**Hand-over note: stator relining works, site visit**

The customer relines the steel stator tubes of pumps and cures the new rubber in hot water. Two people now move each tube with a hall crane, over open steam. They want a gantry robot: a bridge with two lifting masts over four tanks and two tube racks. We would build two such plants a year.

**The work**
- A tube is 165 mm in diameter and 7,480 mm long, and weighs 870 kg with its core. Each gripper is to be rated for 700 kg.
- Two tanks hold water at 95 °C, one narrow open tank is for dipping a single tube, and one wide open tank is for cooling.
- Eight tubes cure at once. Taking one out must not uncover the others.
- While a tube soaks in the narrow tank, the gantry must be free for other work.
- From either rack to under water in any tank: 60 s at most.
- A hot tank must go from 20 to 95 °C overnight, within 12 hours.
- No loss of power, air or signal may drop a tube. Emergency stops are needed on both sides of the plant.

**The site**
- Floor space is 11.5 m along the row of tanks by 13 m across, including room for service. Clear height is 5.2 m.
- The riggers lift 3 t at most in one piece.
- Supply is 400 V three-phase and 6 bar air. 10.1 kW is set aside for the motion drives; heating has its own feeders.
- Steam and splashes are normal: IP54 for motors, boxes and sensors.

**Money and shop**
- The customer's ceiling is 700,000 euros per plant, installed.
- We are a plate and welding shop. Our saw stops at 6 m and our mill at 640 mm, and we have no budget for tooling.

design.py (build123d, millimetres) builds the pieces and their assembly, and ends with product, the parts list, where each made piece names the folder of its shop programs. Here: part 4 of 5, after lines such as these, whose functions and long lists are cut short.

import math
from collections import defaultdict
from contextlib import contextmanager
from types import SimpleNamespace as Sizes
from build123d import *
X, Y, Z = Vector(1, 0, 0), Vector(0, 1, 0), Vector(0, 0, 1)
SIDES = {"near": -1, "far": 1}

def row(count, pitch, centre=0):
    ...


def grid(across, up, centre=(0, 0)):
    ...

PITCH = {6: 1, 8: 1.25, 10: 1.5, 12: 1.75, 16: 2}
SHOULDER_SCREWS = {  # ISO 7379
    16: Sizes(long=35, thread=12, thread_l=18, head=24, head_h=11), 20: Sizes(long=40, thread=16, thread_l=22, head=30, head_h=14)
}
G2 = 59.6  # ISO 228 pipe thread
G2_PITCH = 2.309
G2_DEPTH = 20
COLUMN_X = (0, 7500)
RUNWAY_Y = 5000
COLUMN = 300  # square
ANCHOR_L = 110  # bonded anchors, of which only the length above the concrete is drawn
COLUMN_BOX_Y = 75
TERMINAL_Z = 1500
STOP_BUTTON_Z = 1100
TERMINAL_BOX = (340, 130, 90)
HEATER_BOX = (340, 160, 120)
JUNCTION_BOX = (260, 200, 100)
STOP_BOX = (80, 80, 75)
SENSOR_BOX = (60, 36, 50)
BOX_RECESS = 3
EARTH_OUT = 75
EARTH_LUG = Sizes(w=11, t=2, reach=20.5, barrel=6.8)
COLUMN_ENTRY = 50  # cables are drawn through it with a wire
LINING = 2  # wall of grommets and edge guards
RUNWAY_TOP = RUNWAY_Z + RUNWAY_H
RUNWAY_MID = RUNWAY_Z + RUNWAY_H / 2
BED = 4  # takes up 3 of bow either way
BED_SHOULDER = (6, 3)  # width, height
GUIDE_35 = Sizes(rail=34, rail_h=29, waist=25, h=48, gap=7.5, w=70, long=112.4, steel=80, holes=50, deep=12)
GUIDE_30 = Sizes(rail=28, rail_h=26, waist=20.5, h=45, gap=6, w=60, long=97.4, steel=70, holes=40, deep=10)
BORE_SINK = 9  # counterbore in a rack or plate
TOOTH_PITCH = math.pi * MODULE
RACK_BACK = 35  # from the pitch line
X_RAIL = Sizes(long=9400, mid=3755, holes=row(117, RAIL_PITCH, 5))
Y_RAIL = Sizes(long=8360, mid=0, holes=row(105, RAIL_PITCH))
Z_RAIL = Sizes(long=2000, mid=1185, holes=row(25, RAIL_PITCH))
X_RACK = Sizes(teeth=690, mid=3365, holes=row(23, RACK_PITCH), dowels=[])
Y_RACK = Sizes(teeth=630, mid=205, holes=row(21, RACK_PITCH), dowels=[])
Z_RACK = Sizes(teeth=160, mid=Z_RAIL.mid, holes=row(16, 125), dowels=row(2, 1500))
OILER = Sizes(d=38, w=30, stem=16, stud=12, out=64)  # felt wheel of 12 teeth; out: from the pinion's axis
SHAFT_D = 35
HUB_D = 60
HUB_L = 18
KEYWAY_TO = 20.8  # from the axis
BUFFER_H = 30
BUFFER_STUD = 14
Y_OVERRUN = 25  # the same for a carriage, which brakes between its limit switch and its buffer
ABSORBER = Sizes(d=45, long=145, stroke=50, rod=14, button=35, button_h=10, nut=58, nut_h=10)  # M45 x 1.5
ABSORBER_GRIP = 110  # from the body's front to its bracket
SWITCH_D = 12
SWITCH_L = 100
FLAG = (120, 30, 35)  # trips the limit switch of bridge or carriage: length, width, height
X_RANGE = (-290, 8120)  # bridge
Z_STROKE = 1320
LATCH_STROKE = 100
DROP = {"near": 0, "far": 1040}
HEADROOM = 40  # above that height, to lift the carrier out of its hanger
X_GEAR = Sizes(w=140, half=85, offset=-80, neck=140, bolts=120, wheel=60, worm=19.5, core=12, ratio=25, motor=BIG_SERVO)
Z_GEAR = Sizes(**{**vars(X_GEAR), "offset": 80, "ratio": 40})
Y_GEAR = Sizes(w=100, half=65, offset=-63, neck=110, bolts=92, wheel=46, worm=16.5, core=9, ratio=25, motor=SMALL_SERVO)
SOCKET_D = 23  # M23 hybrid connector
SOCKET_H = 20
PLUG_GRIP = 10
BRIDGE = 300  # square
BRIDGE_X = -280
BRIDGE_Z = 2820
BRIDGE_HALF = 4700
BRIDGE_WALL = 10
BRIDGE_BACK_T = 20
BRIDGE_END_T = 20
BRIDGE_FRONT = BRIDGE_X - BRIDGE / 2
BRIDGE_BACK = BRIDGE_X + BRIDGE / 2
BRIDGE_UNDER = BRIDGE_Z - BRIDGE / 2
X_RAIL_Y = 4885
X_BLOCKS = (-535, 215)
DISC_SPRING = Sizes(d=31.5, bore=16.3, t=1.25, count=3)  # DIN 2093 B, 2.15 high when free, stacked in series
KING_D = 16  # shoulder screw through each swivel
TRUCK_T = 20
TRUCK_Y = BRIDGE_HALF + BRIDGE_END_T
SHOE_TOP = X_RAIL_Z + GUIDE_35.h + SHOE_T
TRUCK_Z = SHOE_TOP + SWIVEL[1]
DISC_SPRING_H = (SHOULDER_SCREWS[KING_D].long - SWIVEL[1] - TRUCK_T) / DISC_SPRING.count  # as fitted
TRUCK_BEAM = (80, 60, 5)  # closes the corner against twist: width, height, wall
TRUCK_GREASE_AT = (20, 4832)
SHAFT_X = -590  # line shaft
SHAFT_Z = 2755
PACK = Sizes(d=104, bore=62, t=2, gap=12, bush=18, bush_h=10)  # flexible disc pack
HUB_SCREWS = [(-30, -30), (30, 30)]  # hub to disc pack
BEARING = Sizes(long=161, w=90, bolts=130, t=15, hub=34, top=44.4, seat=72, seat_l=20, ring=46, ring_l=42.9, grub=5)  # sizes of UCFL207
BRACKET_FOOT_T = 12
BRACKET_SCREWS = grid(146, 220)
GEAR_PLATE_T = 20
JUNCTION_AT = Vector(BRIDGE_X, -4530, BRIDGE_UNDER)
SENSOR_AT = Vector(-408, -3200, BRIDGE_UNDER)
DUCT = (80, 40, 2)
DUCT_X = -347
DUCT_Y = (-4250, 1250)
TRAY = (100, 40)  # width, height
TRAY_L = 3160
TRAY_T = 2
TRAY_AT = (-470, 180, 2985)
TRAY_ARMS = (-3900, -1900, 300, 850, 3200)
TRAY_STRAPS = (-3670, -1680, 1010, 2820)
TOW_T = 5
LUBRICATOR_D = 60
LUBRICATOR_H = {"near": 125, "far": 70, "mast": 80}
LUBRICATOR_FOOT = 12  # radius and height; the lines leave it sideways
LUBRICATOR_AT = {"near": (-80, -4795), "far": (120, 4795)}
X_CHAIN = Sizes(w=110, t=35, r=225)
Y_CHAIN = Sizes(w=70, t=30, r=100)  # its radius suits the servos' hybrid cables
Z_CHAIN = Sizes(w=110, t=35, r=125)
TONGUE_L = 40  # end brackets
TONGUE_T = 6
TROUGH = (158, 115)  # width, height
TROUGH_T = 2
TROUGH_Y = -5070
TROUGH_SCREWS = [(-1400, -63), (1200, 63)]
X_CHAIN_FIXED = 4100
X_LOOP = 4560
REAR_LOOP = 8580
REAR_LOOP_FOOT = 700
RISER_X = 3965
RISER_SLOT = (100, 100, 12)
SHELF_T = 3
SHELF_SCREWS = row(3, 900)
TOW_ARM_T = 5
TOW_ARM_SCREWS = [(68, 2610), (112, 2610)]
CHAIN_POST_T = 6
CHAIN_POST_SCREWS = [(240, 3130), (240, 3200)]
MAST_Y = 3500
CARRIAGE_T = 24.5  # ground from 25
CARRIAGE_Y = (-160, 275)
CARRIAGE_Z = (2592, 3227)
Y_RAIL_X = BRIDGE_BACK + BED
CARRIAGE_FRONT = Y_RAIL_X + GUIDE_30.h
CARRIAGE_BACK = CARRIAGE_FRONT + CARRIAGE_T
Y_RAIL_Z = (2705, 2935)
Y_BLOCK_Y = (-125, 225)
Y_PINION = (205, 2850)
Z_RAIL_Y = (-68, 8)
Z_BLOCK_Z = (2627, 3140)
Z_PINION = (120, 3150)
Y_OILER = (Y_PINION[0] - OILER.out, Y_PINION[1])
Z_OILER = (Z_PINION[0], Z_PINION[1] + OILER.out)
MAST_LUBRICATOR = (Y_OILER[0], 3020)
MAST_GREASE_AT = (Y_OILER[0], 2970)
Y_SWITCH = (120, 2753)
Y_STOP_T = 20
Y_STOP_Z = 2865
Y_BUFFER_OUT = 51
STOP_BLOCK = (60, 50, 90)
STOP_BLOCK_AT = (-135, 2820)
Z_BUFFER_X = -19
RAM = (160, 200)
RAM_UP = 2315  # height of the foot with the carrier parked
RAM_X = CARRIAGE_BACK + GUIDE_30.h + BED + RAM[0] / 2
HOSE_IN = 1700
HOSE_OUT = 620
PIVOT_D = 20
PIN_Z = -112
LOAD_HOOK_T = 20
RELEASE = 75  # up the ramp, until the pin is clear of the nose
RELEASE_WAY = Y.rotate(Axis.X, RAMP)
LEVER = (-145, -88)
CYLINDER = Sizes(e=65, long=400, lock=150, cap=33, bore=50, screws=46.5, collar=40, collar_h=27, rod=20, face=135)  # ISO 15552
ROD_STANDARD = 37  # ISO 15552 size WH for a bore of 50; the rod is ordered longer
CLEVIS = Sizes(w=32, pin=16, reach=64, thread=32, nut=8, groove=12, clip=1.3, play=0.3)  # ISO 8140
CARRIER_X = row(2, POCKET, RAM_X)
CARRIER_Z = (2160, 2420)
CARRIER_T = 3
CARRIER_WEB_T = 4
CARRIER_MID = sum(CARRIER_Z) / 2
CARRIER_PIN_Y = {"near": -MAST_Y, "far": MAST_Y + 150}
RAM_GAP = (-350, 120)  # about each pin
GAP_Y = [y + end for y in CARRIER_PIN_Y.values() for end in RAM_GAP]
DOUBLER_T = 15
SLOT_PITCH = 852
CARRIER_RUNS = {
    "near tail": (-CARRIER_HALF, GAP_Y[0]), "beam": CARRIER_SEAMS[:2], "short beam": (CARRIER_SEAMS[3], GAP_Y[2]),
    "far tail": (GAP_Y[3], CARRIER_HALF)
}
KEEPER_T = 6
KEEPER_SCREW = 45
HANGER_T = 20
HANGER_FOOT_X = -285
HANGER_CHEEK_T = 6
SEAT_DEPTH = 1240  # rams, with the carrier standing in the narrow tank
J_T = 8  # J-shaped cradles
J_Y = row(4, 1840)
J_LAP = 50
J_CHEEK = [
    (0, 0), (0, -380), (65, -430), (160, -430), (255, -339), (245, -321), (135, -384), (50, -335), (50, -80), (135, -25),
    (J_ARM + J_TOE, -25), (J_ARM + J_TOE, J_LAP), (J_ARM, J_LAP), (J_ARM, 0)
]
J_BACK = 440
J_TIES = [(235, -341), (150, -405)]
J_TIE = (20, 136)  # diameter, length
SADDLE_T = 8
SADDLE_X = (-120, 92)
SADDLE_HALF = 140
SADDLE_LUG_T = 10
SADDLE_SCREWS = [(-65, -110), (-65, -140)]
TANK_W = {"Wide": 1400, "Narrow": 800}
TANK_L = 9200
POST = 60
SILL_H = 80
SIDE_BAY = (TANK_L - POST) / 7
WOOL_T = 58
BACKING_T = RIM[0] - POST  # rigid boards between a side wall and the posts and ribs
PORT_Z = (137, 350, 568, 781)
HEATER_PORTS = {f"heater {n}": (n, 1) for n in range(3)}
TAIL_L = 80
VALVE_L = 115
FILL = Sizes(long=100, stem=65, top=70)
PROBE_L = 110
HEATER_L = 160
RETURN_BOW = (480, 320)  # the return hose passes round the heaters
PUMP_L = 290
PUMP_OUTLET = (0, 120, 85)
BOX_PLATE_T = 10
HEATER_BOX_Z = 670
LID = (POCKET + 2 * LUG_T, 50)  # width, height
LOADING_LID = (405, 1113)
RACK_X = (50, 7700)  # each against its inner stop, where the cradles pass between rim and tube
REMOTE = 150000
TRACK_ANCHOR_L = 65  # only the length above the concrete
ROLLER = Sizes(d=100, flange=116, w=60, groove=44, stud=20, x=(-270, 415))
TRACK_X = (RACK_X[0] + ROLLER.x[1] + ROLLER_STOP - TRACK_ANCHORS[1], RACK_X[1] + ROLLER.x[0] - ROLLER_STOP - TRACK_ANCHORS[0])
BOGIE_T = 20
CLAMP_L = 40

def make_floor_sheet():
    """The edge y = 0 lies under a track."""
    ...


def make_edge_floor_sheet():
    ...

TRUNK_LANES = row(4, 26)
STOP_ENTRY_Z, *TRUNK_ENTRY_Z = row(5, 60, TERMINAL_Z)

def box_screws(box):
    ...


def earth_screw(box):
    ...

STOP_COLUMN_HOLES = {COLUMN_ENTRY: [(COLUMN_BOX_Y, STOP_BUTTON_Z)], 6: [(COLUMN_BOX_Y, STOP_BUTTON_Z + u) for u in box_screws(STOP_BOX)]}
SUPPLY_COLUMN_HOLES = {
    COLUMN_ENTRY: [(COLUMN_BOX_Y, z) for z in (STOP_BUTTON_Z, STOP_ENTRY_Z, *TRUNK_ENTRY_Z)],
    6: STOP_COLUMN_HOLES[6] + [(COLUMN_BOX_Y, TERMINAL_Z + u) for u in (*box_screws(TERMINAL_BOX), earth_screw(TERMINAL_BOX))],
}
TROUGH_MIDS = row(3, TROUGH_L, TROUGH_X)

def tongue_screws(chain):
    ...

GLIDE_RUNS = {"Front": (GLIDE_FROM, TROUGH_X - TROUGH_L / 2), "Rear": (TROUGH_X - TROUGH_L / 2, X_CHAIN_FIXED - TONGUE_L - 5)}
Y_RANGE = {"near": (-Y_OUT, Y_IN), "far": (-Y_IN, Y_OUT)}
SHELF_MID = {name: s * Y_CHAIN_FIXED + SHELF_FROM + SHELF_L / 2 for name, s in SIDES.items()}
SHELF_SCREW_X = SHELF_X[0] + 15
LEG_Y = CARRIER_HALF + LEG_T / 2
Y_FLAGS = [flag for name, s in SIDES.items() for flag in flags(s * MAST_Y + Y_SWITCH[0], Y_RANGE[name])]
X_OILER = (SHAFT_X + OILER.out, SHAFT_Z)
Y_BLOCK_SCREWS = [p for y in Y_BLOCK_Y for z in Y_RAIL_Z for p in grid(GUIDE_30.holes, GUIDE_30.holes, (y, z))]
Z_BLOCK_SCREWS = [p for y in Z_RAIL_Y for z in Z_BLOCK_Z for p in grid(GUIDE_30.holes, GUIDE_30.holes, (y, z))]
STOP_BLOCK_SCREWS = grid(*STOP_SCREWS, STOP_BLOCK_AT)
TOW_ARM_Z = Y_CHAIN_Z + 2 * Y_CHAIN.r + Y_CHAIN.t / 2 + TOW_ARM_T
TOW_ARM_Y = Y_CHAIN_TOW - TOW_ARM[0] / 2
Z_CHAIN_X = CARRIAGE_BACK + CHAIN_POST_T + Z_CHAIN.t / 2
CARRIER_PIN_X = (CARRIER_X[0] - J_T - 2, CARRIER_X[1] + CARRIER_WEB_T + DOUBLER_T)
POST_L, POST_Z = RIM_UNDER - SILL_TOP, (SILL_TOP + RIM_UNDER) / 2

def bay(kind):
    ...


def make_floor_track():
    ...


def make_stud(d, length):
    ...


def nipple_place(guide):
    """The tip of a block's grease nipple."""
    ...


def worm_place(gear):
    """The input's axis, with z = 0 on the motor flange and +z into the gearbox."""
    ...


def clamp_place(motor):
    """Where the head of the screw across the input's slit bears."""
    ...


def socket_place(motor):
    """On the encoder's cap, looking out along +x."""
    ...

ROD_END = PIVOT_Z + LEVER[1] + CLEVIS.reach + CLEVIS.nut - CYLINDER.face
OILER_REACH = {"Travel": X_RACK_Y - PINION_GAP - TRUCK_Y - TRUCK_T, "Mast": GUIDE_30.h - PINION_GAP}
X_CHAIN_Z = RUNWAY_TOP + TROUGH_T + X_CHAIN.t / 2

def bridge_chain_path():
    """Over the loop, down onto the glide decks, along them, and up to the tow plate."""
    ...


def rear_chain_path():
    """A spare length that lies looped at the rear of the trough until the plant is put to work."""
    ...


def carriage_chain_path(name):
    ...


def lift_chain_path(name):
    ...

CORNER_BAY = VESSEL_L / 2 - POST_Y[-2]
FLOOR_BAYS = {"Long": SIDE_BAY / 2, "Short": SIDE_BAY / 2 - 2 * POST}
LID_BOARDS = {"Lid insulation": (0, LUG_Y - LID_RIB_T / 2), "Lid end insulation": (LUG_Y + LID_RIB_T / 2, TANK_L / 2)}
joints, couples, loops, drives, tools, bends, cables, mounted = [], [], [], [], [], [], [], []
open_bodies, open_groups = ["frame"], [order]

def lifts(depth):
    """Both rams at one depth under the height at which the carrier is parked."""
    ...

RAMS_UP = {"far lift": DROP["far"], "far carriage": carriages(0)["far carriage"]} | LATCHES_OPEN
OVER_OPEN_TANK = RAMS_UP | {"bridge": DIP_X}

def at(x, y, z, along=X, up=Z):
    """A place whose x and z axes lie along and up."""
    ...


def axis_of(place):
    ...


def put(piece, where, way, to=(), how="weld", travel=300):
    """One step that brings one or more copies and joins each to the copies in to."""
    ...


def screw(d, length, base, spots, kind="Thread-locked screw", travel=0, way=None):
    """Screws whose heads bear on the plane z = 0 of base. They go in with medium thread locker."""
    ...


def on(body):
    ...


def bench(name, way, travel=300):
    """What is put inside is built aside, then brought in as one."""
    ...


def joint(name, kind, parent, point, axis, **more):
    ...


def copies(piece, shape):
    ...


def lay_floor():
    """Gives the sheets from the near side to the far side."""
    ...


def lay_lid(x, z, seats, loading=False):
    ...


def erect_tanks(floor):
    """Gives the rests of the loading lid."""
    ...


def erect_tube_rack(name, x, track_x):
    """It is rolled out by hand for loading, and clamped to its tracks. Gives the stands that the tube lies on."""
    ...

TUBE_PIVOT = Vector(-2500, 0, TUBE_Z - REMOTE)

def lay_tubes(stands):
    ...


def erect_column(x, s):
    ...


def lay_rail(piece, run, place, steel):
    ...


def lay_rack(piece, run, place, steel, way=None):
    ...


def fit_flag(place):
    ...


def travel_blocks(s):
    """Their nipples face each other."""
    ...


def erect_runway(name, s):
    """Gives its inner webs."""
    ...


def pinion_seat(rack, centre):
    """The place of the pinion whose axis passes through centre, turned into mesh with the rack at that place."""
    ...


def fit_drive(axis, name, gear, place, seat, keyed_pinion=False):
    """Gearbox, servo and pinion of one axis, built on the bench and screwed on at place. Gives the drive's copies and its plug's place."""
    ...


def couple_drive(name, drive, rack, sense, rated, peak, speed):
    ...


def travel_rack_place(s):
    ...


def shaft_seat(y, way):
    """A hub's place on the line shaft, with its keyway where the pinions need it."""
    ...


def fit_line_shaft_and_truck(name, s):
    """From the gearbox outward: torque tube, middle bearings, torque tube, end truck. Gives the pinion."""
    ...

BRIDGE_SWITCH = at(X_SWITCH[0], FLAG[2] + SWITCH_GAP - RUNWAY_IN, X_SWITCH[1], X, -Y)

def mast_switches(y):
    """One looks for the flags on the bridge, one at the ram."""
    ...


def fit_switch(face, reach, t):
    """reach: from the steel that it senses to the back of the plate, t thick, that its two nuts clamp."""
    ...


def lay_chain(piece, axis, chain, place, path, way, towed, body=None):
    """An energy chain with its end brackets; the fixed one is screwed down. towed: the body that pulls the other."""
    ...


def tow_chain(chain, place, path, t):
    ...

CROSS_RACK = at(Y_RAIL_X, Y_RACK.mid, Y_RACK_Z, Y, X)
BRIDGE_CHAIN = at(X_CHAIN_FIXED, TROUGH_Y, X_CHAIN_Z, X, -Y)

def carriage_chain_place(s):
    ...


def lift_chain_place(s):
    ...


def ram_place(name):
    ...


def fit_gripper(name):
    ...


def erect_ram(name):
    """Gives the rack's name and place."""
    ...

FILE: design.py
def erect_mast(name, s, cross_rack):
    y, carriage, lift, top = s * MAST_Y, f"{name} carriage", f"{name} lift", DROP[name] + HEADROOM
    back, front = at(CARRIAGE_BACK, y, 0, Y, X), at(CARRIAGE_FRONT, y, 0, Z, -X)  # points on the back are (y, z), on the front (z, y)
    others = {axis: value for axis, value in OVER_OPEN_TANK.items() if axis != carriage}
    joint(carriage, "slide", "bridge", (CARRIAGE_FRONT, y, BRIDGE_Z), Y, range=Y_RANGE[name], after=others)
    joint(
        lift, "slide", carriage, (CARRIAGE_BACK, y, BRIDGE_Z), Z, range=[top - Z_STROKE, top],
        after=OVER_OPEN_TANK if name == "near" else {}
    )
    with on(carriage):
        with bench(f"{name} mast plate", X):
            put("Mast plate", back * Pos(0, 0, -CARRIAGE_T / 2), X)
            put("Guide block 30", [at(CARRIAGE_BACK + GUIDE_30.h, y + v, z, Z * u, -X) for v in Z_RAIL_Y for z, u in zip(Z_BLOCK_Z, (-1, 1))], X)
            screw(8, 25, front * Pos(0, 0, -BORE_SINK), [p[::-1] for p in Z_BLOCK_SCREWS])
            for face, flag in zip(mast_switches(y), (FLAG[2], 0)):
                fit_switch(face, BED + GUIDE_30.h + CARRIAGE_T - flag, CARRIAGE_T)
            put("Mast oiler", front * Pos(*Y_OILER[::-1]), -X, travel=40)
            put("Mast oiler", back * Pos(*Z_OILER), X, travel=40)
            put("Mast lubricator", front * Pos(*MAST_LUBRICATOR[::-1]), -X, travel=40)
        screw(8, 25, back * Pos(0, 0, -BORE_SINK), Y_BLOCK_SCREWS)
        centre = (CARRIAGE_BACK, y + Y_PINION[0], Y_PINION[1])
        cross = fit_drive("Cross", carriage, Y_GEAR, at(*centre, -Z, -X), pinion_seat(CROSS_RACK, centre), keyed_pinion=True)
        couple_drive(carriage, cross, cross_rack, 1, 1250, 3500, 300)  # 2.4 N m x 25 x 0.85 at 40 mm
        rack, rack_place = erect_ram(name)
        stop = Vector(Z_BUFFER_X, y + STOP_BLOCK_AT[0], STOP_BLOCK_AT[1])
        with bench(f"{name} lift stop", -Y):
            put("Lift stop", at(CARRIAGE_BACK + STOP_BLOCK[0] / 2, stop.Y, stop.Z), X)
            for u in (-1, 1):
                put("Buffer", at(*(stop + Z * (u * STOP_BLOCK[2] / 2)), X, Z * u), Z * u, travel=40)
        screw(10, 80, back * Pos(0, 0, STOP_BLOCK[0]), STOP_BLOCK_SCREWS)
        with on(lift):
            fit_gripper(name)
        centre = (CARRIAGE_FRONT, y + Z_PINION[0], Z_PINION[1])
        hoist = fit_drive("Lift", lift, Z_GEAR, at(*centre, Z, X), pinion_seat(rack_place, centre))
        couple_drive(lift, hoist, rack, -1, 12500, 22000, 150)  # 18 N m x 40 x 0.7 at 40 mm; the drive limits the peak
        put("Chain post", back * Pos(0, 0, CHAIN_POST_T / 2), Y)
        screw(8, 16, back * Pos(0, 0, CHAIN_POST_T), CHAIN_POST_SCREWS)
        lay_chain(
            f"{name.title()} lift chain", "Lift", Z_CHAIN, lift_chain_place(s), lift_chain_path(name), Y, lift,
            lift if DROP[name] else carriage
        )
    with on(lift):
        tow_chain(Z_CHAIN, lift_chain_place(s), lift_chain_path(name), CHAIN_POST_T)
    with bench(f"{name} cross chain", -Z):
        put("Chain shelf", at(0, SHELF_MID[name], 0, -Y), Z)
        lay_chain(f"{name.title()} cross chain", "Cross", Y_CHAIN, carriage_chain_place(s), carriage_chain_path(name), X, carriage)
        with on(carriage):
            put("Tow arm", at(CARRIAGE_FRONT, y + TOW_ARM_Y, TOW_ARM_Z, Y, -Z), Z)
            tow_chain(Y_CHAIN, carriage_chain_place(s), carriage_chain_path(name), TOW_ARM_T)
    screw(6, 12, at(SHELF_SCREW_X, SHELF_MID[name], BRIDGE_UNDER - SHELF_T, Y, -Z), [(u, 0) for u in SHELF_SCREWS])
    with on(carriage):
        screw(8, 16, front * Pos(0, 0, TOW_ARM_T), [p[::-1] for p in TOW_ARM_SCREWS])
    wire_mast(name, s, cross.plug, hoist.plug)
    pipe_mast_grease(carriage, y)


def erect_bridge(webs):
    joint("bridge", "slide", "frame", (BRIDGE_X, 0, TRUCK_Z), X, range=X_RANGE, after=RAMS_UP)
    with on("bridge"):
        with bench("bridge", Z, 2000):
            bottom = put("Bridge bottom plate", at(0, 0, BRIDGE_UNDER + BRIDGE_WALL / 2), Z)
            front = put("Bridge front plate", at(BRIDGE_FRONT + BRIDGE_WALL / 2, 0, BRIDGE_Z, Y, X), -X, bottom)
            back = put("Bridge back plate", at(BRIDGE_BACK - BRIDGE_BACK_T / 2, 0, BRIDGE_Z, Y, X), X, bottom)
            top = put("Bridge top plate", at(0, 0, BRIDGE_UNDER + BRIDGE - BRIDGE_WALL / 2), Z, front + back)
            for s in SIDES.values():
                put("Bridge end plate", at(0, s * (BRIDGE_HALF + BRIDGE_END_T / 2), 0, X, -Y), Y * s, bottom + front + back + top)
            put("Gearbox arm", at(0, (X_GEAR.w + GEAR_PLATE_T) / 2, 0, X, -Y), -X, front)
            arms = put("Tray arm", [at(BRIDGE_FRONT, y, TRAY_AT[2], X, -Y) for y in TRAY_ARMS], -X, front)
            put("Cable duct", at(DUCT_X, sum(DUCT_Y) / 2, BRIDGE_UNDER - DUCT[1] / 2, Y), -Z, bottom)
            trays = []
            for y in row(3, TRAY_L, TRAY_AT[1]):
                trays += put(
                    "Cable tray", at(TRAY_AT[0], y, TRAY_AT[2], Y), Z,
                    trays[-1:] + [arm for arm, v in zip(arms, TRAY_ARMS) if abs(v - y) < TRAY_L / 2]
                )
            for y in TRAY_STRAPS:
                put("Tray strap", at(TRAY_AT[0], y, TRAY_AT[2] + TRAY[1] + TRAY_T / 2), Z, [trays[round((y - TRAY_AT[1]) / TRAY_L) + 1]])
            stops = [
                (s * MAST_Y + end + edge + u * (Y_OVERRUN + BUFFER_H), u)
                for name, s in SIDES.items()
                for end, edge, u in zip(Y_RANGE[name], CARRIAGE_Y, (-1, 1))
            ]
            put("Carriage stop", [at(BRIDGE_BACK, y + u * Y_STOP_T / 2, Y_STOP_Z, X, -Y) for y, u in stops], X, back)
            for y, u in stops:
                put("Buffer", at(BRIDGE_BACK + Y_BUFFER_OUT, y, Y_STOP_Z, X, Y * -u), Y * -u, travel=40)
            put("Tray edge guard", at(*TRAY_AT[:2], TRAY_AT[2] + TRAY_T, Y), Z, trays[1:2], "glue")
            for z in Y_RAIL_Z:
                lay_rail("Cross rail", Y_RAIL, at(Y_RAIL_X, Y_RAIL.mid, z, Y, X), back)
            for name, s in SIDES.items():
                with on(f"{name} carriage"):
                    blocks = [at(Y_RAIL_X, s * MAST_Y + y, z, Y * u, X) for y, u in zip(Y_BLOCK_Y, (-1, 1)) for z in Y_RAIL_Z]
                    put("Guide block 30", blocks, Y * s, travel=1000)
            cross_rack = lay_rack("Cross rack", Y_RACK, CROSS_RACK, back)
            for y, u in Y_FLAGS:
                fit_flag(at(BRIDGE_BACK, y, Y_SWITCH[1], Y * u, X))
            travel = fit_drive("Travel", "bridge", X_GEAR, at(SHAFT_X, X_GEAR.w / 2, SHAFT_Z, -X, Y), shaft_seat(0, 1))
            pinions = [fit_line_shaft_and_truck(name, s) for name, s in SIDES.items()]
            for name, s in SIDES.items():
                erect_mast(name, s, cross_rack)
            fit_box("Junction box", JUNCTION_BOX, at(*JUNCTION_AT, -Y, -Z), mains=True)
            fit_box("Slot sensor", SENSOR_BOX, at(*SENSOR_AT, Y, -Z))
        kings = [(x, s * X_RAIL_Y) for x in X_BLOCKS for s in SIDES.values()]
        for k in range(DISC_SPRING.count):
            put("Disc spring", [at(*p, TRUCK_Z + TRUCK_T + (k + k % 2) * DISC_SPRING_H, X, -Z if k % 2 else Z) for p in kings], -X)
        put("Thread-locked king screw", [at(*p, SHOE_TOP) for p in kings], Z, travel=130)
    racks = [
        lay_rack("Travel rack", X_RACK, travel_rack_place(s), webs[name], [Y * (-BED * s), Z * 55, X * 1400, Z * 400]) for name, s in SIDES.items()
    ]
    travel.pinion = pinions[0]
    couple_drive("bridge", travel, racks[0], -1, 5000, 12000, 500)  # 9.5 N m x 25 x 0.85 at 40 mm
    for x, deck, way in zip(TROUGH_MIDS, GLIDE_RUNS, ([Z * 20, Y * -300], Z)):
        with bench(f"{deck.lower()} trough", way):
            trough = put("Chain trough", at(x, TROUGH_Y, RUNWAY_TOP), Z)
            put(f"{deck} glide deck", at(sum(GLIDE_RUNS[deck]) / 2, TROUGH_Y, X_CHAIN_Z + X_CHAIN.t / 2, X, -Z), Z, trough)
    put("Chain trough", at(TROUGH_MIDS[-1], TROUGH_Y, RUNWAY_TOP), Z)
    screw(6, 12, at(0, TROUGH_Y, RUNWAY_TOP + TROUGH_T), [(x + u, v) for x in TROUGH_MIDS for u, v in TROUGH_SCREWS])
    lay_chain("Travel chain", "Travel", X_CHAIN, BRIDGE_CHAIN, bridge_chain_path(), [X * 600, Z * 300], "bridge")
    with on("bridge"):
        tow_chain(X_CHAIN, BRIDGE_CHAIN, bridge_chain_path(), TOW_T)
    bends.append(["Travel chain-1", "Tow plate-1"])  # the plate tows the chain, whose loop rolls on ahead of it
    with on("spare chain"):  # it only lies there, and is lifted out before the bridge runs: the travel chain needs its place
        put("Rear chain", at(REAR_LOOP - REAR_LOOP_FOOT, TROUGH_Y, X_CHAIN_Z, X, -Y), Z)
    joint("spare chain", "slide", "frame", (REAR_LOOP, TROUGH_Y, X_CHAIN_Z), Z, range=[0, 2 * TROUGH[1]], loose=True)
    wire_bridge(travel.plug)


def fit_box(piece, size, place, mains=False):
    """Where there is mains in it, a wire of its own earths the steel that the box sits on."""
    put(piece, place, axis_of(place))
    screw(6, 12, place * Pos(0, 0, 4), [(u, 0) for u in box_screws(size)])
    if mains:
        lug = place * Pos(earth_screw(size), 0)
        put("Earth lug", lug, axis_of(place))
        put("Earth screw", lug * Pos(0, 0, EARTH_LUG.t), axis_of(place))
        ends = [(lug * Pos(x, 0, z)).position for x, z in ((EARTH_LUG.reach, EARTH_LUG.barrel / 2), (EARTH_OUT, 22))]
        cable(6, "green", [[open_bodies[-1], list(p), list(Plane(lug).x_dir)] for p in ends])


def fit_pin(name):
    """The pin that a gripper takes, with the keeper that holds it in the carrier."""
    place, ends = at(0, CARRIER_PIN_Y[name], RAM_UP + PIN_Z, Z, X), CARRIER_PIN_X
    with on("carrier"):
        with bench(f"{name} carrier pin", X):
            pin = put("Carrier pin", place * Pos(0, 0, sum(ends) / 2), X)
            put("Pin keeper", place * Pos(0, 0, ends[1] + KEEPER_T / 2), X, pin)
        screw(8, 16, place * Pos(0, 0, ends[1] + KEEPER_T), [(KEEPER_SCREW, 0)], "Thread-locked stainless screw", 100)


def hang_carrier():
    gap = sum(RAM_GAP) / 2
    with on("carrier"), bench("open carrier", -Z):
        spine = put("Carrier web", at(CARRIER_X[1] + CARRIER_WEB_T / 2, 0, CARRIER_MID, Y, X), X)
        runs = []
        for name, k, butted in (
            ("near tail", 0, False), ("beam", 0, False), ("beam", 1, True), ("beam", 2, True), ("short beam", 0, True),
            ("far tail", 0, False)
        ):
            runs += put(
                f"Carrier {name}", at(CARRIER_X[0], sum(CARRIER_RUNS[name]) / 2 + 2 * SLOT_PITCH * k, CARRIER_MID, Y, X), -X,
                spine + runs[-1:] * butted
            )
        for y, u, run in zip(GAP_Y, (1, -1, 1, -1), runs[:2] + runs[-2:]):
            put("Carrier bulkhead", at(RAM_X, y + u * CARRIER_T / 2, CARRIER_MID, X, -Y), -X, [run, *spine])
        doublers = [at(CARRIER_X[1] + CARRIER_WEB_T + DOUBLER_T / 2, y + gap, CARRIER_MID, Y, X) for y in CARRIER_PIN_Y.values()]
        put("Carrier doubler", doublers, X, spine)
        put("Carrier strap", at(CARRIER_X[0] - J_T / 2, CARRIER_PIN_Y["near"] + gap, CARRIER_MID, Y, X), -X, runs[:2])
        put("Carrier far strap", at(CARRIER_X[0] - J_T / 2, CARRIER_PIN_Y["far"], CARRIER_MID, Y, X), -X, runs[-1:])
        for s, run in ((-1, runs[0]), (1, runs[-1])):
            put("Carrier leg", at(0, s * LEG_Y, CARRIER_Z[1], X, -Y), Y * s, [run, *spine])
        for y, run in zip(J_Y, runs[1:]):
            back = put("Cradle back", at(CARRIER_X[0] - J_T / 2, y, CARRIER_Z[0] + J_LAP - J_BACK / 2, Y, X), -X, [run])
            cheeks = put("Cradle cheek", [at(CARRIER_X[0], v, CARRIER_Z[0], X, -Y) for v in row(2, J_TIE[1] + J_T, y)], X, [*back, run, *spine])
            put("Cradle tie", [at(CARRIER_X[0] + u, y, CARRIER_Z[0] + v, X, Y) for u, v in J_TIES], -Z, cheeks)
    for name in SIDES:
        fit_pin(name)
    joint(
        "carrier", "slide", "near lift", (ram_place("near") * Pos(0, 0, PIN_Z)).position, RELEASE_WAY, range=[0, RELEASE], loose=True,
        after=OVER_OPEN_TANK | lifts(SEAT_DEPTH / 2)
    )
    with on("bridge"):
        foot = at(HANGER_FOOT_X, LEG_Y, BRIDGE_UNDER - BRACKET_FOOT_T / 2, Y, -Z)
        with bench("hanger", -Z, 1000):
            hanger = put("Carrier hanger", at(0, LEG_Y, 0, X, -Y), -Z, put("Hanger foot", foot, Z))
            for s in SIDES.values():
                put("Hanger cheek", at(0, LEG_Y + s * (HANGER_T + HANGER_CHEEK_T) / 2, 0, X, -Y), Y * s, hanger)
        screw(8, 25, foot * Pos(0, 0, BRACKET_FOOT_T / 2), BRACKET_SCREWS)


def fit_saddle():
    ram = ram_place("far")
    with on("far lift"):
        with bench("saddle", -Y):
            front = put("Saddle front", ram * at(SADDLE_X[0] - SADDLE_T / 2, 0, 0, Y, X), X)
            tine = put("Saddle tine", ram * at(0, -SADDLE_HALF - SADDLE_T / 2, 0, X, -Y), X, front)
            put("Saddle lug", ram * at((RAM[0] - SADDLE_LUG_T) / 2, 0, 0, Y, X), Y, tine)
        screw(8, 30, ram * at(RAM[0] / 2 + LOAD_HOOK_T, 0, 0, Y, X), SADDLE_SCREWS, "Thread-locked countersunk screw")


# ---------------------------------------------------------------- Cables

# Cables end in the glands of their boxes and are tied at each chain end and along their way; glands and ties aren't drawn
CABLE_GREY = "#94949c"


def laid(body, radius, *corners):
    """Points and directions along straight runs whose corners are rounded."""
    corners = [Vector(p) for p in corners]
    runs = [b - a for a, b in zip(corners, corners[1:])]
    points = [(corners[0], runs[0])]
    for corner, before, after in zip(corners[1:], runs, runs[1:]):
        lead = min(radius * math.tan(math.radians(before.get_angle(after)) / 2), 0.48 * before.length, 0.48 * after.length)
        points += [(corner - before.normalized() * lead, before), (corner + after.normalized() * lead, after)]
    return [[body, list(p), list(way.normalized())] for p, way in [*points, (corners[-1], runs[-1])]]


def in_chain(place, path, lane, loop, towed):
    """Points along one lane of an energy chain, with its first and last place."""
    line = place * Pos(0, 0, lane) * path
    ends = [
        edge @ t
        for edge in line.edges() if edge.geom_type == GeomType.CIRCLE
        for t in ((0, 0.25, 0.5, 0.75, 1) if edge.length > 2 * edge.radius else (0, 1))
    ]
    marks = sorted(line.param_at_point(p) for p in ends)
    return [[loop if k < 7 else towed, list(line @ t), list(line % t)] for k, t in enumerate(marks)], line @ 0, line @ 1


def cable(d, colour, *runs):
    cables.append({"d": d, "finish": f"{colour} plastic", "through": [point for run in runs for point in run]})


GREASE_LINE = 4


def pipe_truck_grease(name, s):
    """From a truck's lubricator to both of its guide blocks and to its pinion's felt wheel."""
    (x, y), top, stem = LUBRICATOR_AT[name], TRUCK_Z + TRUCK_T + LUBRICATOR_FOOT / 2, s * (TRUCK_Y + TRUCK_T + 50)
    (down, across), low = TRUCK_GREASE_AT, TRUCK_Z - TRUCK_BEAM[1] - 35
    front, rear = [(block * nipple_place(GUIDE_35)).position for block in travel_blocks(s)]
    ways = [
        (front.Z, [front + X * 120, front]), (rear.Z, [rear - X * 40, rear]),
        (low, [(down - 60, stem, low), (X_OILER[0], stem, low), (X_OILER[0], stem, X_OILER[1] + OILER.stem / 2)])
    ]
    for lane, (z, way) in zip(row(3, -s * (GREASE_LINE + 0.2)), ways):
        start, hole = Vector(x + math.copysign(LUBRICATOR_FOOT, down - x), y + lane, top), s * across + lane
        cable(GREASE_LINE, "white", laid("bridge", 3 * GREASE_LINE, start, (down, hole, top), (down, hole, z), *way))


def pipe_mast_grease(carriage, y):
    """From a mast's lubricator to the felt wheels of both its pinions."""
    front, back, foot = CARRIAGE_FRONT - LUBRICATOR_FOOT / 2, CARRIAGE_BACK + CHAIN_POST_T + 3, MAST_LUBRICATOR[1] - LUBRICATOR_FOOT
    (up, down), hole, beside = row(2, GREASE_LINE + 1, y + MAST_LUBRICATOR[0]), MAST_GREASE_AT[1], y + Z_PINION[0] + OILER.out - 10
    for way in (
        [(front, down, foot), (front, down, Y_OILER[1] + OILER.stem / 2)],
        [
            (front, up, foot), (front, up, hole), (back, up, hole), (back, beside, hole + 80), (back, beside, Z_OILER[1]),
            (back, y + Z_OILER[0] + OILER.stem / 2, Z_OILER[1])
        ],
    ):
        cable(GREASE_LINE, "white", laid(carriage, 3 * GREASE_LINE, *way))


def wire_tank(x, mouths):
    """From the box at x to the heaters, the pump, both level probes and the make-up valve."""
    back = TANK_L / 2 + BOX_PLATE_T
    fit_box("Heater box", HEATER_BOX, at(x, back, HEATER_BOX_Z, Z, Y), mains=True)
    y, (under, top) = back + HEATER_BOX[2] / 2, row(2, HEATER_BOX[0], HEATER_BOX_Z)
    leads = [  # load, its length, cable, gland across the box, gland's height, height of the run, reach behind the load
        *[(use, HEATER_L, 20, 55 - 25 * n, under, PORT_Z[1], 190 - 25 * n) for n, use in enumerate(HEATER_PORTS)],
        ("suction", PUMP_L, 10, -20, under, 260, 130), ("level", PROBE_L, 6, -40, under, 200, 40), ("dry run", PROBE_L, 6, -55, top, top + 45, 50)
    ]
    for use, length, d, u, gland, z, reach in leads:
        end = mouths[use].position + Y * length
        cable(d, CABLE_GREY, laid("frame", 3.2 * d, (x + u, y, gland), (x + u, y, z), (x + u, end.Y + reach, z), end + Y * reach, end))
    coil = (mouths["fill"] * Pos(FILL.stem, 20, FILL.long / 2)).position
    cable(6, CABLE_GREY, laid("frame", 25, (x, y, top), (x, y, top + 70), (coil.X + 70, coil.Y, top + 70), coil + X * 70, coil))
    # The return hose is clamped over the pump's outlet and the hose tail, and drawn between their ends
    outlet, inlet, (u, v) = (mouths["suction"] * Pos(PUMP_OUTLET)).position, mouths["return"].position + Y * TAIL_L, RETURN_BOW
    cable(48, "black", laid("frame", 150, outlet, outlet + X * u, (outlet.X + u, inlet.Y + v, inlet.Z), inlet + Y * v, inlet))


TRUNKS = {"air": 10, "mast servos": 20, "travel servo": 14, "signals": 14}  # diameters
TRUNK_SWING = 7  # diameters of room before the junction box, for the last bend

def wire_bridge(plug):
    """Up inside the near rear column, along inside the runway, and through the travel chain to the bridge."""
    column, wall, y = COLUMN_X[1], COLUMN / 2, -RUNWAY_Y
    for x, holes in zip(COLUMN_X, (STOP_COLUMN_HOLES, SUPPLY_COLUMN_HOLES)):
        put("Column grommet", [at(x + wall, y + v, z, Z, X) for v, z in holes[COLUMN_ENTRY]], X, travel=20)
    fit_box("Terminal box", TERMINAL_BOX, at(column + wall, y + COLUMN_BOX_Y, TERMINAL_Z, Z, X), mains=True)
    gland, riser, entry = wall + BOX_RECESS, RISER_X - RISER_SLOT[0] / 4, y + COLUMN_BOX_Y
    for (load, d), lane, z in zip(TRUNKS.items(), TRUNK_LANES, TRUNK_ENTRY_Z):
        chain, start, end = in_chain(BRIDGE_CHAIN, bridge_chain_path(), -lane, "frame", "bridge")
        fixed = laid(
            "frame", 70, (column + gland, entry, z), (column + lane, entry, z), (column + lane, entry, z + 250), (column, y + lane, z + 600),
            (column, y + lane, RUNWAY_MID - 30), (X_LOOP + 200, y + lane, RUNWAY_MID - 30), (X_CHAIN_FIXED + 100, start.Y, RUNWAY_MID - 30),
            (riser, start.Y, RUNWAY_MID - 30), (riser, start.Y, start.Z), start
        )
        x, down = TRAY_AT[0] + lane - TRUNK_LANES[2], JUNCTION_AT.Y - 80 + lane
        if load == "travel servo":
            tray = TRAY_AT[2] + TRAY_T + LINING + d / 2
            tail = [
                (x, down, end.Z), (x, down + 400, tray), (x, TRAY_AT[1] + 40, tray), (x, TRAY_AT[1] + 40, plug.Z),
                (plug.X, plug.Y + 130, plug.Z), plug
            ]
        else:
            inlet, z = JUNCTION_AT.X - JUNCTION_BOX[1] / 2, BRIDGE_UNDER - JUNCTION_BOX[2] / 2
            tail = [(x, down, end.Z), (min(x, inlet - TRUNK_SWING * d), down, z), (inlet, down, z)]
        cable(d, CABLE_GREY, fixed, chain, laid("bridge", 3.2 * d, end, (x, end.Y, end.Z), *tail))
    tail, inlet = (BRIDGE_SWITCH * Pos(0, 0, -SWITCH_L)).position, JUNCTION_AT + Vector(-JUNCTION_BOX[1] / 2, 60, -20)
    cable(5, CABLE_GREY, laid("bridge", 20, inlet, (tail.X - 90, inlet.Y, inlet.Z), tail + Vector(-90, 45), tail + Y * 45, tail))
    tail, inlet = SENSOR_AT + Vector(0, -SENSOR_BOX[0] / 2, -20), inlet + Y * 40
    cable(5, CABLE_GREY, laid("bridge", 20, inlet, inlet - X * 40, inlet + Vector(-40, 100), tail - Y * 900, tail))
    for x, v in zip(COLUMN_X, row(2, 16, entry)):
        fit_box("Emergency stop", STOP_BOX, at(x + wall, entry, STOP_BUTTON_Z, Z, X))
        over = [(x + 40, y, TERMINAL_Z), (x + 40, y, RUNWAY_MID + 40), (column - 40, y, RUNWAY_MID + 40), (column - 40, y, STOP_ENTRY_Z)]
        way = [(x + gland, entry, STOP_BUTTON_Z), (x + 40, entry, STOP_BUTTON_Z), *over * (x != column), (column + 40, v, STOP_ENTRY_Z)]
        cable(7, "yellow", laid("frame", 30, *way, (column + gland, v, STOP_ENTRY_Z)))


# The servos' hybrid cables are screened PUR chain cable, rated for continuous flexing at a radius of 7.5 diameters
MAST_LANES = {
    "cross servo": (-26, 12), "lift servo": (-12, 12), "latch": (0, 8), "air": (10, 8), "cross limit": (19, 5), "lift limit": (26, 5)
}  # place in the chain, diameter


def wire_mast(name, s, cross_plug, lift_plug):
    """From the junction box through the cross chain to the carriage, and for the gripper on through the lift chain and the ram."""
    y, carriage, lift, foot = s * MAST_Y, f"{name} carriage", f"{name} lift", ram_place(name).position.Z
    cross_limit, lift_limit = [(face * Pos(0, 0, -SWITCH_L)).position for face in mast_switches(y)]
    for load, (lane, d) in MAST_LANES.items():
        chain, start, end = in_chain(carriage_chain_place(s), carriage_chain_path(name), lane, "bridge", carriage)
        x, z = DUCT_X + lane, BRIDGE_UNDER - DUCT[1] + 10 * s  # in the duct to the far mast, tied under it to the near one
        feed = [(x, JUNCTION_AT.Y + JUNCTION_BOX[0] / 2, z), (x, start.Y - 1000, z), (x, start.Y - 650, start.Z), start - Y * 250, start]
        gap, low, out = CARRIAGE_FRONT - 15, CARRIAGE_Z[0] - 65 + lane, y + CARRIAGE_Y[1] + 95 - lane
        under = [end, (end.X, y - 20 + lane, end.Z), (end.X, y - 20 + lane, low), (gap, y + 90, low)]
        riser, beyond = [(gap, out - 80, low), (Z_CHAIN_X, out, low + 70)], []
        if load == "cross servo":
            way = [(gap, cross_plug.Y + 90, low), cross_plug + Y * 90, cross_plug]
        elif load == "lift servo":
            way = [
                *riser, (Z_CHAIN_X, out, Z_PINION[1]), (lift_plug.X, out, Z_PINION[1] + 100), lift_plug + Vector(0, 90, -230),
                lift_plug + Y * 90, lift_plug
            ]
        elif load == "cross limit":
            way = [(gap, cross_limit.Y + 20, low), (cross_limit.X + 45, cross_limit.Y + 20, low), cross_limit + X * 45, cross_limit]
        elif load == "lift limit":
            way = [*riser, (Z_CHAIN_X, out, lift_limit.Z), (lift_limit.X - 65, out, lift_limit.Z), lift_limit - X * 65, lift_limit]
        else:
            side = 5 if load == "latch" else -5
            upright, mouth, tow = in_chain(lift_chain_place(s), lift_chain_path(name), 3 * side, lift if DROP[name] else carriage, lift)
            way = [*riser, (Z_CHAIN_X, out, Z_PINION[1]), mouth - Z * 110, mouth]
            inside = [
                (tow.Y, HOSE_IN), (y, HOSE_IN), (y, HOSE_OUT), (y + LEVER[0], HOSE_OUT), (y + LEVER[0], CYLINDER.face + CYLINDER.long)
            ]
            beyond = upright + laid(lift, 30, tow, (tow.X, tow.Y, foot + HOSE_IN), *[(RAM_X + side, v, foot + w) for v, w in inside])
        cable(d, CABLE_GREY, laid("bridge", 60, *feed), chain, laid(carriage, 4 * d, *under, *way), beyond)


def erect():
    floor = lay_floor()
    lay_tubes([erect_tube_rack(*rack) for rack in zip(("front rack", "rear rack"), RACK_X, TRACK_X)])
    rests = erect_tanks(floor)
    webs = {}
    for name, s in SIDES.items():
        for x in COLUMN_X:
            erect_column(x, s)
        webs[name] = erect_runway(name, s)
    erect_bridge(webs)
    fit_saddle()
    lay_lid(*LOADING_LID, rests, loading=True)
    hang_carrier()


# ---------------------------------------------------------------- Parts list

S235, S355, STAINLESS, C45, ALUMINIUM = "mild steel S235", "structural steel S355", "stainless steel 304", "steel C45", "aluminium 5052-H32"
HOOK_STEEL = "stainless steel 420"
GREY, PALE, DARK, OLIVE, YELLOW, RED, TURQUOISE = (
    f"{colour} paint" for colour in ("#a6a5b0", "#aeb4c0", "#383832", "#6a6958", "#c08a1c", "#b3140f", "#2cc9c2")
)
CHAIN_GREY = "#b4b6c2 plastic"

MADE = {
    (S235, PALE): ["Floor sheet", "Edge floor sheet"],
    (S355, GREY): [
        "Base plate", "Column tube", "Stop column tube", "Supply column tube", "Outer foot plate", "Outer foot corner", "Side foot plate",
        "Inner foot corner", "Inner foot plate", "Head plate", "Head gusset", "Stub cheek", "Stub wall", "Stub sole",
        "Near front top flange", "Near rear top flange", "Far front top flange", "Far rear top flange", "Front bottom flange",
        "Rear bottom flange", "Front inner web", "Rear inner web", "Front outer web", "Rear outer web", "Front splice plate",
        "Rear splice plate", "Runway cap", "Bridge front plate", "Bridge back plate", "Bridge top plate", "Bridge bottom plate",
        "Bridge end plate", "Truck side plate", "Truck top plate", "Gearbox arm", "Bearing arm", "Bearing arm foot", "End bracket",
        "Limit flag", "Trough clip", "Floating top plate", "Block shoe", "Truck beam", "Absorber bracket", "Hanger cheek",
        "Carrier hanger", "Hanger foot", "Torque tube", "Tube flange", "Shaft hub", "Carriage stop", "Mast plate", "Lift stop", "Ram tube",
        "Ram foot", "Ram cap", "Lower dog", "Upper dog", "Cylinder seat", "Chain post", "Guard root"
    ],
    (S235, GREY): [
        "Chain trough", "Cable tray", "Cable duct", "Tray arm", "Tow post", "Tow plate", "Chain shelf", "Tow arm", "Chain arm",
        "Hose guard", "Levelling pad", "Tank sill", "Wide bearer", "Narrow bearer", "Tank post", "Wide rib", "Narrow rib", "Side rim",
        "Wide end rim", "Narrow end rim", "Box plate", "Lid rest", "Lid rest pad", "Side rib", "Tray strap"
    ],
    (C45, "blackened steel"): ["Journal"],
    (STAINLESS, "stainless steel"): [
        "Gripper flange", "Front gripper cheek", "Rear gripper cheek", "Carrier beam", "Carrier short beam", "Carrier near tail",
        "Carrier far tail", "Carrier web", "Carrier doubler", "Carrier strap", "Carrier seat", "Seat post", "Carrier pin", "Load hook",
        "Pin keeper", "Carrier leg", "Cradle cheek", "Cradle back", "Cradle tie", "Wide tank bottom", "Narrow tank bottom",
        "Tank side wall", "Wide end wall", "Wide port wall", "Hot port wall", "Narrow end wall", "Narrow port wall", "Tank port",
        "Suction pipe", "Pipe foot", "Lid sole", "Lid top", "Lid rib", "Lid lug", "Lug pin", "Lid beam", "Lid hook", "Lid leg", "Lid guide",
        "Carrier far strap", "Carrier bulkhead", "Seat wedge", "Wide stiffener", "Narrow stiffener", "Side coping", "Wide end coping",
        "Narrow end coping", "Heater socket", "Front glide deck", "Rear glide deck"
    ],
    (HOOK_STEEL, "stainless steel"): ["Latch hook"],
    (STAINLESS, OLIVE): ["Loading lid sole", "Loading lid top"],
    (STAINLESS, DARK): ["Loading lid beam"],
    (STAINLESS, YELLOW): ["Loading lid lug"],
    (S355, RED): ["Saddle front", "Saddle lug", "Saddle tine"],
    (ALUMINIUM, "aluminium"): ["Front walkway", "Middle walkway", "Rear walkway"],
    (S235, DARK): ["Floor track", "Bogie plate", "Trolley beam", "Trolley deck", "Tube stand", "Stand gusset"],
}
SAME_SHAPE = {"Hanger foot": "Bearing arm foot", "Loading lid beam": "Lid beam", "Loading lid top": "Lid top", "Loading lid lug": "Lid lug"}
CAP_SCREWS = [
    (6, 12), (6, 16), (6, 45), (8, 16), (8, 20), (8, 25), (8, 30), (8, 35), (8, 45), (10, 25), (10, 80), (10, 120), (10, 160), (12, 45), (12, 70),
    (16, 40)
]


def thread(d, start, end, male=False, pitch=None):
    return {"male": male, "d": d, "pitch": pitch or PITCH[d], "from": list(start), "to": list(end)}


def bought(name, material, finish, grams, threads=(), **more):
    return {"bought": name, "material": material, "finish": finish, "grams": round(grams), "threads": list(threads), **more}


def guide_block(size, build, guide, rating, grams):
    holes = [thread(8, (x, y, guide.h), (x, y, guide.h - guide.deep)) for x, y in grid(guide.holes, guide.holes)]
    return bought(f"profile rail carriage {size}, {build}, {rating} kN, with grease nipple", "bearing steel", "ground steel", grams, holes)


def rail(size, run, grams_per_mm):
    return bought(
        f"profile rail {size}, {run.long} long, butt-jointed above 4000", "bearing steel", "ground steel", run.long * grams_per_mm
    )


def rack(run):
    return bought(
        f"gear rack module 4, 40 x 39, hardened and ground, {run.teeth} teeth in butted lengths", C45, "ground steel", run.teeth * 136
    )


def bed(length, width):
    return bought("steel-filled epoxy bedding compound, cast in place", "epoxy", "#55565a plastic", length * (width + BED_SHOULDER[0]) * BED / 430)


def shoulder_screw(d, grade, material, finish, grams):
    size = SHOULDER_SCREWS[d]
    stud = thread(size.thread, (0, 0, 0), (0, 0, -size.thread_l), True)
    return bought(f"shoulder screw {d} x {size.long}, M{size.thread}, ISO 7379, {grade}", material, finish, grams, [stud])


def drive_parts(axis, gear, servo, motor_kg, gear_kg, output="keyed output shaft"):
    """The four parts of a servo motor and the three of its gearbox."""
    motor = gear.motor
    box = f"right-angle servo gearbox size {abs(gear.offset)}, ratio {gear.ratio}:1, 6 arcmin, with clamping hub and {output}"
    flange = [
        thread(motor.screw, *[(worm_place(gear) * Pos(x, y, z)).position for z in (0, 2 * motor.screw)])
        for x, y in grid(motor.bolts, motor.bolts)
    ]
    socket = thread(SOCKET_D, *[(socket_place(motor) * Pos(0, 0, z)).position for z in (4, SOCKET_H)], male=True, pitch=1)
    return {
        f"{axis} servo stator": bought(servo, "aluminium", GREY, 600 * motor_kg),
        f"{axis} servo rotor": bought(servo, "steel", "bright steel", 250 * motor_kg),
        f"{axis} servo brake": bought(servo, "steel", GREY, 100 * motor_kg),
        f"{axis} servo encoder": bought(servo, "aluminium", GREY, 50 * motor_kg, [socket]),
        f"{axis} gearbox": bought(box, "aluminium", GREY, 650 * gear_kg, flange),
        f"{axis} gearbox input": bought(
            box, "steel", "bright steel", 65 * gear_kg, [thread(6, *[(clamp_place(motor) * Pos(0, 0, z)).position for z in (-7, -22)])]
        ),
        f"{axis} gearbox output": bought(box, "steel", "bright steel", 285 * gear_kg),
    }


def chain_parts(piece, axis, chain, path):
    """An energy chain and its two end brackets."""
    name = f"closed energy chain {chain.w} x {chain.t}, R{chain.r}, cut to length, with steel end brackets"
    nuts = [thread(6, (-TONGUE_L / 2, -chain.t / 2, z), (-TONGUE_L / 2, TONGUE_T - chain.t / 2, z)) for z in tongue_screws(chain)]
    return {
        piece: bought(name, "PA6", CHAIN_GREY, path.length * chain.w / 200, flexible=True),  # it bends at its links
        f"{axis} chain fixed end": bought(name, "steel", "zinc steel", 2.2 * chain.w),
        f"{axis} chain towed end": bought(name, "steel", "zinc steel", 2.2 * chain.w, nuts),
    }


def insulation(thick, length, width):
    return bought(f"mineral wool board {thick} thick, sheet-faced, cut to size", "mineral wool", GREY, length * width * thick / 8000)


def backing(length):
    name = f"rigid cellular glass board {BACKING_T} thick, 900 kPa, sheet-faced, cut to size"
    return bought(name, "cellular glass", GREY, length * POST_L * BACKING_T / 7000)


def parts_list():
    pieces = {
        name: {"folder": SAME_SHAPE.get(name, name).lower().replace(" ", "_"), "material": material, "finish": finish}
        for (material, finish), names in MADE.items()
        for name in names
    }
    pipe = [thread(G2, (0, 0, 0), (0, 0, G2_DEPTH), pitch=G2_PITCH)]
    cylinder = (
        f"ISO air cylinder 50 x 100, 1178 N at 6 bar, rod extended by {-ROD_END - LATCH_STROKE - ROD_STANDARD}, with spring rod lock, "
        "24 V 5/2 valve and two reed switches"
    )
    roller = [thread(ROLLER.stud, (0, 0, 0), (0, 0, -BOGIE_T), True, 2.5)]
    bearing = "two-bolt flange ball bearing unit, bore 35, sealed, 25.7 kN"
    pieces |= {f"Thread-locked screw M{d}x{length}": {"bought": f"ISO4762 M{d}x{length}"} for d, length in CAP_SCREWS}
    pieces |= drive_parts(
        "Travel", X_GEAR, "AC servo motor 400 V 3 kW, 9.5 N m, 3000 rpm, with 16 N m brake and multiturn absolute encoder", 15, 20
    )
    pieces |= drive_parts(
        "Cross", Y_GEAR, "AC servo motor 400 V 750 W, 2.4 N m, 3000 rpm, with 3 N m brake and multiturn absolute encoder", 4, 9
    )
    pieces |= drive_parts(
        "Lift", Z_GEAR, "AC servo motor 400 V 2.8 kW, 18 N m, 1500 rpm, with 20 N m brake and multiturn absolute encoder", 15, 21,
        "solid pinion shaft module 4, 20 teeth"
    )
    pieces |= chain_parts(
        "Travel chain", "Travel", X_CHAIN, bridge_chain_path()
    ) | chain_parts("Rear chain", "Travel", X_CHAIN, rear_chain_path())
    for name in SIDES:
        pieces |= chain_parts(f"{name.title()} cross chain", "Cross", Y_CHAIN, carriage_chain_path(name))
        pieces |= chain_parts(f"{name.title()} lift chain", "Lift", Z_CHAIN, lift_chain_path(name))
    for name, reach in OILER_REACH.items():
        pieces[f"{name} oiler"] = bought(
            f"felt lubricating wheel for module 4, on a drilled stem {reach} long, M8", "steel", "zinc steel", 2 * reach,
            [thread(8, (0, 0, 0), (0, 0, -OILER.stud), True)]
        )
    for axis, guide, run, teeth in (("Travel", GUIDE_35, X_RAIL, X_RACK), ("Cross", GUIDE_30, Y_RAIL, Y_RACK), ("Lift", GUIDE_30, Z_RAIL, Z_RACK)):
        pieces |= {f"{axis} rail bed": bed(run.long, guide.rail), f"{axis} rack bed": bed(teeth.teeth * TOOTH_PITCH, RACK_BACK)}
    for name, length in FLOOR_BAYS.items():
        pieces[f"{name} floor insulation"] = insulation(WOOL_T, length, TANK_W["Wide"] - 2 * POST)
    for name, height in LUBRICATOR_H.items():
        pieces[f"{name.title()} lubricator"] = bought(
            f"automatic lubricator {LUBRICATOR_D} x {height} with a distributor in its foot, M10", "PA6", CHAIN_GREY, 2.6 * height,
            [thread(10, (0, 0, 0), (0, 0, -12), True)]
        )
    for kind in TANK_W:
        for holes in ("end", "port", "twin port"):
            pieces[f"{kind} {holes} insulation"] = insulation(WOOL_T, bay(kind) - POST, (POST_L - SILL_H) / 2)
    for name, (start, end) in LID_BOARDS.items():
        pieces[name] = insulation(LID[1] - 10, end - start, LID[0] - 10) | {"finish": DARK}
    return pieces | {
        "Bolt M20x45": {"bought": "ISO4017 M20x45"},
        "Anchor stud": {"bought": f"ROD M24x{ANCHOR_L}"},
        "Nut M24": {"bought": "ISO4032 M24"},
        "Track anchor": {"bought": f"ROD M16x{TRACK_ANCHOR_L}"},
        "Nut M16": {"bought": "ISO4032 M16"},
        "Switch nut": {"bought": "ISO4035 M12x1"},
        "Thread-locked set screw": {"bought": "ISO4026 M8x10"},
        "Dowel": {"bought": "ISO2338 12x40"},
        "Rack dowel": {"bought": "ISO2338 8x50"},
        "Washer": {"bought": "ISO7089 M24"},
        "Lock nut": {"bought": "ISO7040 M6"},
        "Rod nut": {"bought": "ISO4035 M16x1.5"},
        "Clamp screw": {"bought": f"ISO4762 M12x{CLAMP_L}"},
        "Nut M12": {"bought": "ISO4032 M12"},
        "Thread-locked stainless screw M8x16": {"bought": "ISO4762 M8x16 A4-80", "material": "stainless steel 316", "finish": "stainless steel"},
        "Thread-locked stainless screw M16x40": {"bought": "ISO4762 M16x40 A4-80", "material": "stainless steel 316", "finish": "stainless steel"},
        "Thread-locked countersunk screw M8x30": {"bought": "ISO10642 M8x30 A4-70", "material": "stainless steel 316", "finish": "stainless steel"},
        "Spherical washer": bought("spherical washer and conical seat DIN 6319 C and D, 17", "case-hardened steel", "blackened steel", 35),
        "Disc spring": bought("disc spring DIN 2093 B 31.5 x 16.3 x 1.25, free height 2.15", "spring steel", "blackened steel", 6),
        "Shock absorber": bought(
            "self-compensating hydraulic shock absorber M45 x 1.5, stroke 50, 680 J a stroke", "steel", "blackened steel", 1400,
            [thread(ABSORBER.d, (0, 0, ABSORBER_GRIP), (0, 0, ABSORBER_GRIP - ABSORBER.long), True, 1.5)]
        ),
        "Absorber nut": bought(
            "locking ring M45 x 1.5", "steel", "blackened steel", 80, [thread(ABSORBER.d, *[(0, 0, z) for z in row(2, ABSORBER.nut_h)], pitch=1.5)]
        ),
        "Disc pack": bought(
            "flexible steel disc pack 104 for a four-bolt coupling, 320 N m, 1 degree, with two tapped and two plain bushes", "spring steel",
            "bright steel", 140, [thread(8, (x, y, 0), (x, y, PACK.bush_h)) for x, y in HUB_SCREWS]
        ),
        "Earth screw": {"bought": "ISO4762 M6x10"},
        "Clevis clip": {"bought": "DIN6799 12"},
        "Clevis pin": bought("headed clevis pin 16 for a fork 32 wide, grooved for a clip", "steel", "zinc steel", 65),
        "Earth lug": bought("bare ring terminal 10 mm2, M6", "copper, tinned", "tin", 4),
        "Grommet": bought("rubber grommet for a 25 mm hole, bore 21, 8 mm wall", "rubber", "black rubber", 3),
        "Column grommet": bought("rubber grommet for a 50 mm hole, bore 46, 8 mm wall", "rubber", "black rubber", 6),
        "Cable way guard": bought("rubber edge profile, cut to length", "rubber EPDM", "black rubber", 22),
        "Riser edge guard": bought("rubber edge profile, cut to length", "rubber EPDM", "black rubber", 26),
        "Tray edge guard": bought("rubber edge profile for sheet, cut to length", "rubber EPDM", "black rubber", 5),
        "Travel buffer": bought(
            "polyurethane buffer 50 x 30, 92 Shore A, on a steel plate, M10 stud", "polyurethane", "black rubber", 110,
            [thread(10, (0, 0, 0), (0, 0, -BUFFER_STUD), True)]
        ),
        "Key": bought("parallel key DIN6885 A 10 x 8 x 50, steel C45", C45, "bright steel", 30),
        "Thread-locked shoulder screw": shoulder_screw(PIVOT_D, "A4", "stainless steel 316", "stainless steel", 200),
        "Thread-locked king screw": shoulder_screw(KING_D, "12.9, zinc flake", "alloy steel 12.9", "zinc steel", 100),
        "Servo plug": bought(
            "keyed hybrid plug M23, 630 V 30 A, for power, brake and encoder", "zinc", "nickel", 120,
            [thread(SOCKET_D, (0, 0, 0), (0, 0, PLUG_GRIP), pitch=1)]
        ),
        "Access plug": bought("polyethylene blanking plug for a hole of 12", "LDPE", "black plastic", 1),
        "Hook bush": bought("solid bronze bush ISO 4379 C 20 x 26 x 15, outside s6", "phosphor bronze", "bronze", 28),
        "Travel rail": rail(35, X_RAIL, 6.3),
        "Cross rail": rail(30, Y_RAIL, 4.47),
        "Lift rail": rail(30, Z_RAIL, 4.47),
        "Guide block 35": guide_block(35, "low", GUIDE_35, 49.5, 1450),
        "Guide block 30": guide_block(30, "standard", GUIDE_30, 38.7, 880),
        "Travel rack": rack(X_RACK),
        "Cross rack": rack(Y_RACK),
        "Lift rack": rack(Z_RACK),
        "Pinion": bought(
            "spur pinion module 4, 20 teeth, bore 35 H7 with keyway, case-hardened and ground", "case-hardening steel 16MnCr5",
            "ground steel", 1500, [thread(8, (KEYWAY_TO, 0, HUB_L / 2), (HUB_D / 2, 0, HUB_L / 2))]
        ),
        "Bearing housing": bought(bearing, "cast iron", GREY, 770),
        "Bearing outer ring": bought(bearing, "bearing steel 100Cr6", "bright steel", 264),
        "Bearing inner ring": bought(
            bearing, "bearing steel 100Cr6", "bright steel", 230,
            [thread(8, *[(d / 2, 0, BEARING.top - BEARING.grub) for d in (SHAFT_D, BEARING.ring)])]
        ),
        "Latch cylinder": bought(
            cylinder, "aluminium", "#1f9488 paint", 2900,
            [thread(8, (x, y, 0), (x, y, 16)) for x, y in grid(CYLINDER.screws, CYLINDER.screws)]
        ),
        "Latch rod": bought(
            cylinder, "chromed steel C45", "chrome", 1200, [thread(16, (0, 0, ROD_END), (0, 0, ROD_END - CLEVIS.thread), True, 1.5)]
        ),
        "Rod clevis": bought(
            "rod clevis ISO 8140 M16 x 1.5", "steel", "zinc steel", 330, [thread(16, (0, 0, CLEVIS.reach), (0, 0, CLEVIS.w), pitch=1.5)]
        ),
        "Buffer": bought(
            "polyurethane buffer 40 x 30 on a steel plate, M8 stud", "polyurethane", "black rubber", 70,
            [thread(8, (0, 0, 0), (0, 0, -BUFFER_STUD), True)]
        ),
        "Limit switch": bought(
            "inductive proximity sensor M12 x 1, 24 V, 8 mm range, with NO and NC outputs", "brass", "nickel", 45,
            [thread(SWITCH_D, (0, 0, 0), (0, 0, -SWITCH_L), True, 1)]
        ),
        "Slot sensor": bought("laser distance sensor 24 V, 0.2 to 4 m, for tube present and slot occupied", "PBT-GF30", GREY, 150),
        "Terminal box": bought(
            "terminal box 340 x 130 x 90, IP65, with plug-in terminals 500 V 32 A, cable glands and a bulkhead air coupling", "steel", GREY,
            3500
        ),
        "Junction box": bought(
            "junction box 260 x 200 x 100, IP65, with plug-in terminals 500 V 16 A, eight 2 A fuse terminals and air manifold", "steel", GREY, 4000
        ),
        "Emergency stop": bought(
            "emergency stop station 80 x 80, die-cast case, 40 mm head, 2 NC, with fixing ears", "aluminium", "yellow paint", 450
        ),
        "Heater box": bought(
            "terminal box 340 x 160 x 120, IP65, with terminals 500 V 63 A, 2 A fuse terminals, cable glands and an emergency stop button, 2 NC",
            "steel", GREY, 4800
        ),
        "Track roller": bought("double-flanged track roller 100 on ball bearings, M20 stud", "steel", RED, 3200, roller),
        "Plain track roller": bought("plain track roller 100 on ball bearings, M20 stud", "steel", RED, 3000, roller),
        "Side insulation": backing(SIDE_BAY),
        "Corner insulation": backing(CORNER_BAY),
        "Hose tail": bought("stainless hose tail, G2 socket to 40 bore hose", STAINLESS, "stainless steel", 450, pipe),
        "Ball valve": bought("stainless ball valve DN 50 with G2 sockets and hand lever", STAINLESS, "stainless steel", 1900, pipe),
        "Isolating valve": bought(
            "stainless ball valve DN 50, G2 socket and G2 spigot, with raised hand lever", STAINLESS, "stainless steel", 2000,
            [*pipe, thread(G2, (0, 0, VALVE_L), (0, 0, VALVE_L - G2_DEPTH), True, G2_PITCH)]
        ),
        "Fill valve": bought("stop valve DN 20 with G2 socket, check valve and 0.5 l/s flow limiter", STAINLESS, "stainless steel", 1100, pipe),
        "Make-up valve": bought(
            "solenoid valve DN 20, 24 V, normally shut, with G2 socket, check valve and 0.5 l/s flow limiter", STAINLESS, "stainless steel",
            1400, pipe
        ),
        "Level transmitter": bought("hydrostatic level transmitter 0 to 1 m, 24 V, 4-20 mA, G2 socket", STAINLESS, "stainless steel", 700, pipe),
        "Dry-run switch": bought("capacitive level switch 24 V, open when dry, G2 socket", STAINLESS, "stainless steel", 700, pipe),
        "Immersion heater": bought(
            "screw-in immersion heater G2 with gasket, 400 V 24 kW, 2000 long, with Pt100, thermostat and thermal cut-out", STAINLESS,
            "stainless steel", 7500, [thread(G2, (0, 0, 0), (0, 0, -G2_DEPTH), True, G2_PITCH)]
        ),
        "Circulation pump": bought("circulation pump G2, 400 V 550 W, with drain cock", "cast iron", GREY, 12000, pipe),
        "Stator tube": bought("rubber-lined stator tube 165 x 7480 with its core (the work)", "steel", TURQUOISE, 870000, prop=True),
    }


# ---------------------------------------------------------------- The work cycle

PICK_X = RACK_X[0] - CARRIER_X[0] - J_CHEEK[6][0]  # bridge, with the cradles in line with the front tube
_, OUT_Y, OUT_Z = RELEASE_WAY * RELEASE  # a hook stands this far beside and under its pin before it takes it
PICK_DEPTH, TAKE_DEPTH = 1145, 1077  # rams, with the cradles under the tube and against it


def carrying(x, depth):
    """Bridge and rams, with the tube lying in the cradles."""
    radius = math.hypot(REMOTE, RACK_X[0] - TUBE_PIVOT.X)
    start, end = (math.asin((RACK_X[0] + u - TUBE_PIVOT.X) / radius) for u in (0, x - PICK_X))
    rise = TAKE_DEPTH - depth + radius * (math.cos(start) - math.cos(end))
    return {"bridge": x, "tube.turn": math.degrees(end - start), "tube.slide": rise} | lifts(depth)


if __name__ == "__main__":
    erect()
    assembly = Compound(children=[
        *copies("Edge floor sheet", make_edge_floor_sheet()),  # Edge floor sheet
        *copies("Floor sheet", make_floor_sheet()),  # Floor sheet
        *copies("Track anchor", make_stud(16, TRACK_ANCHOR_L)),  # Track anchor
        *copies("Floor track", make_floor_track()),  # Floor track
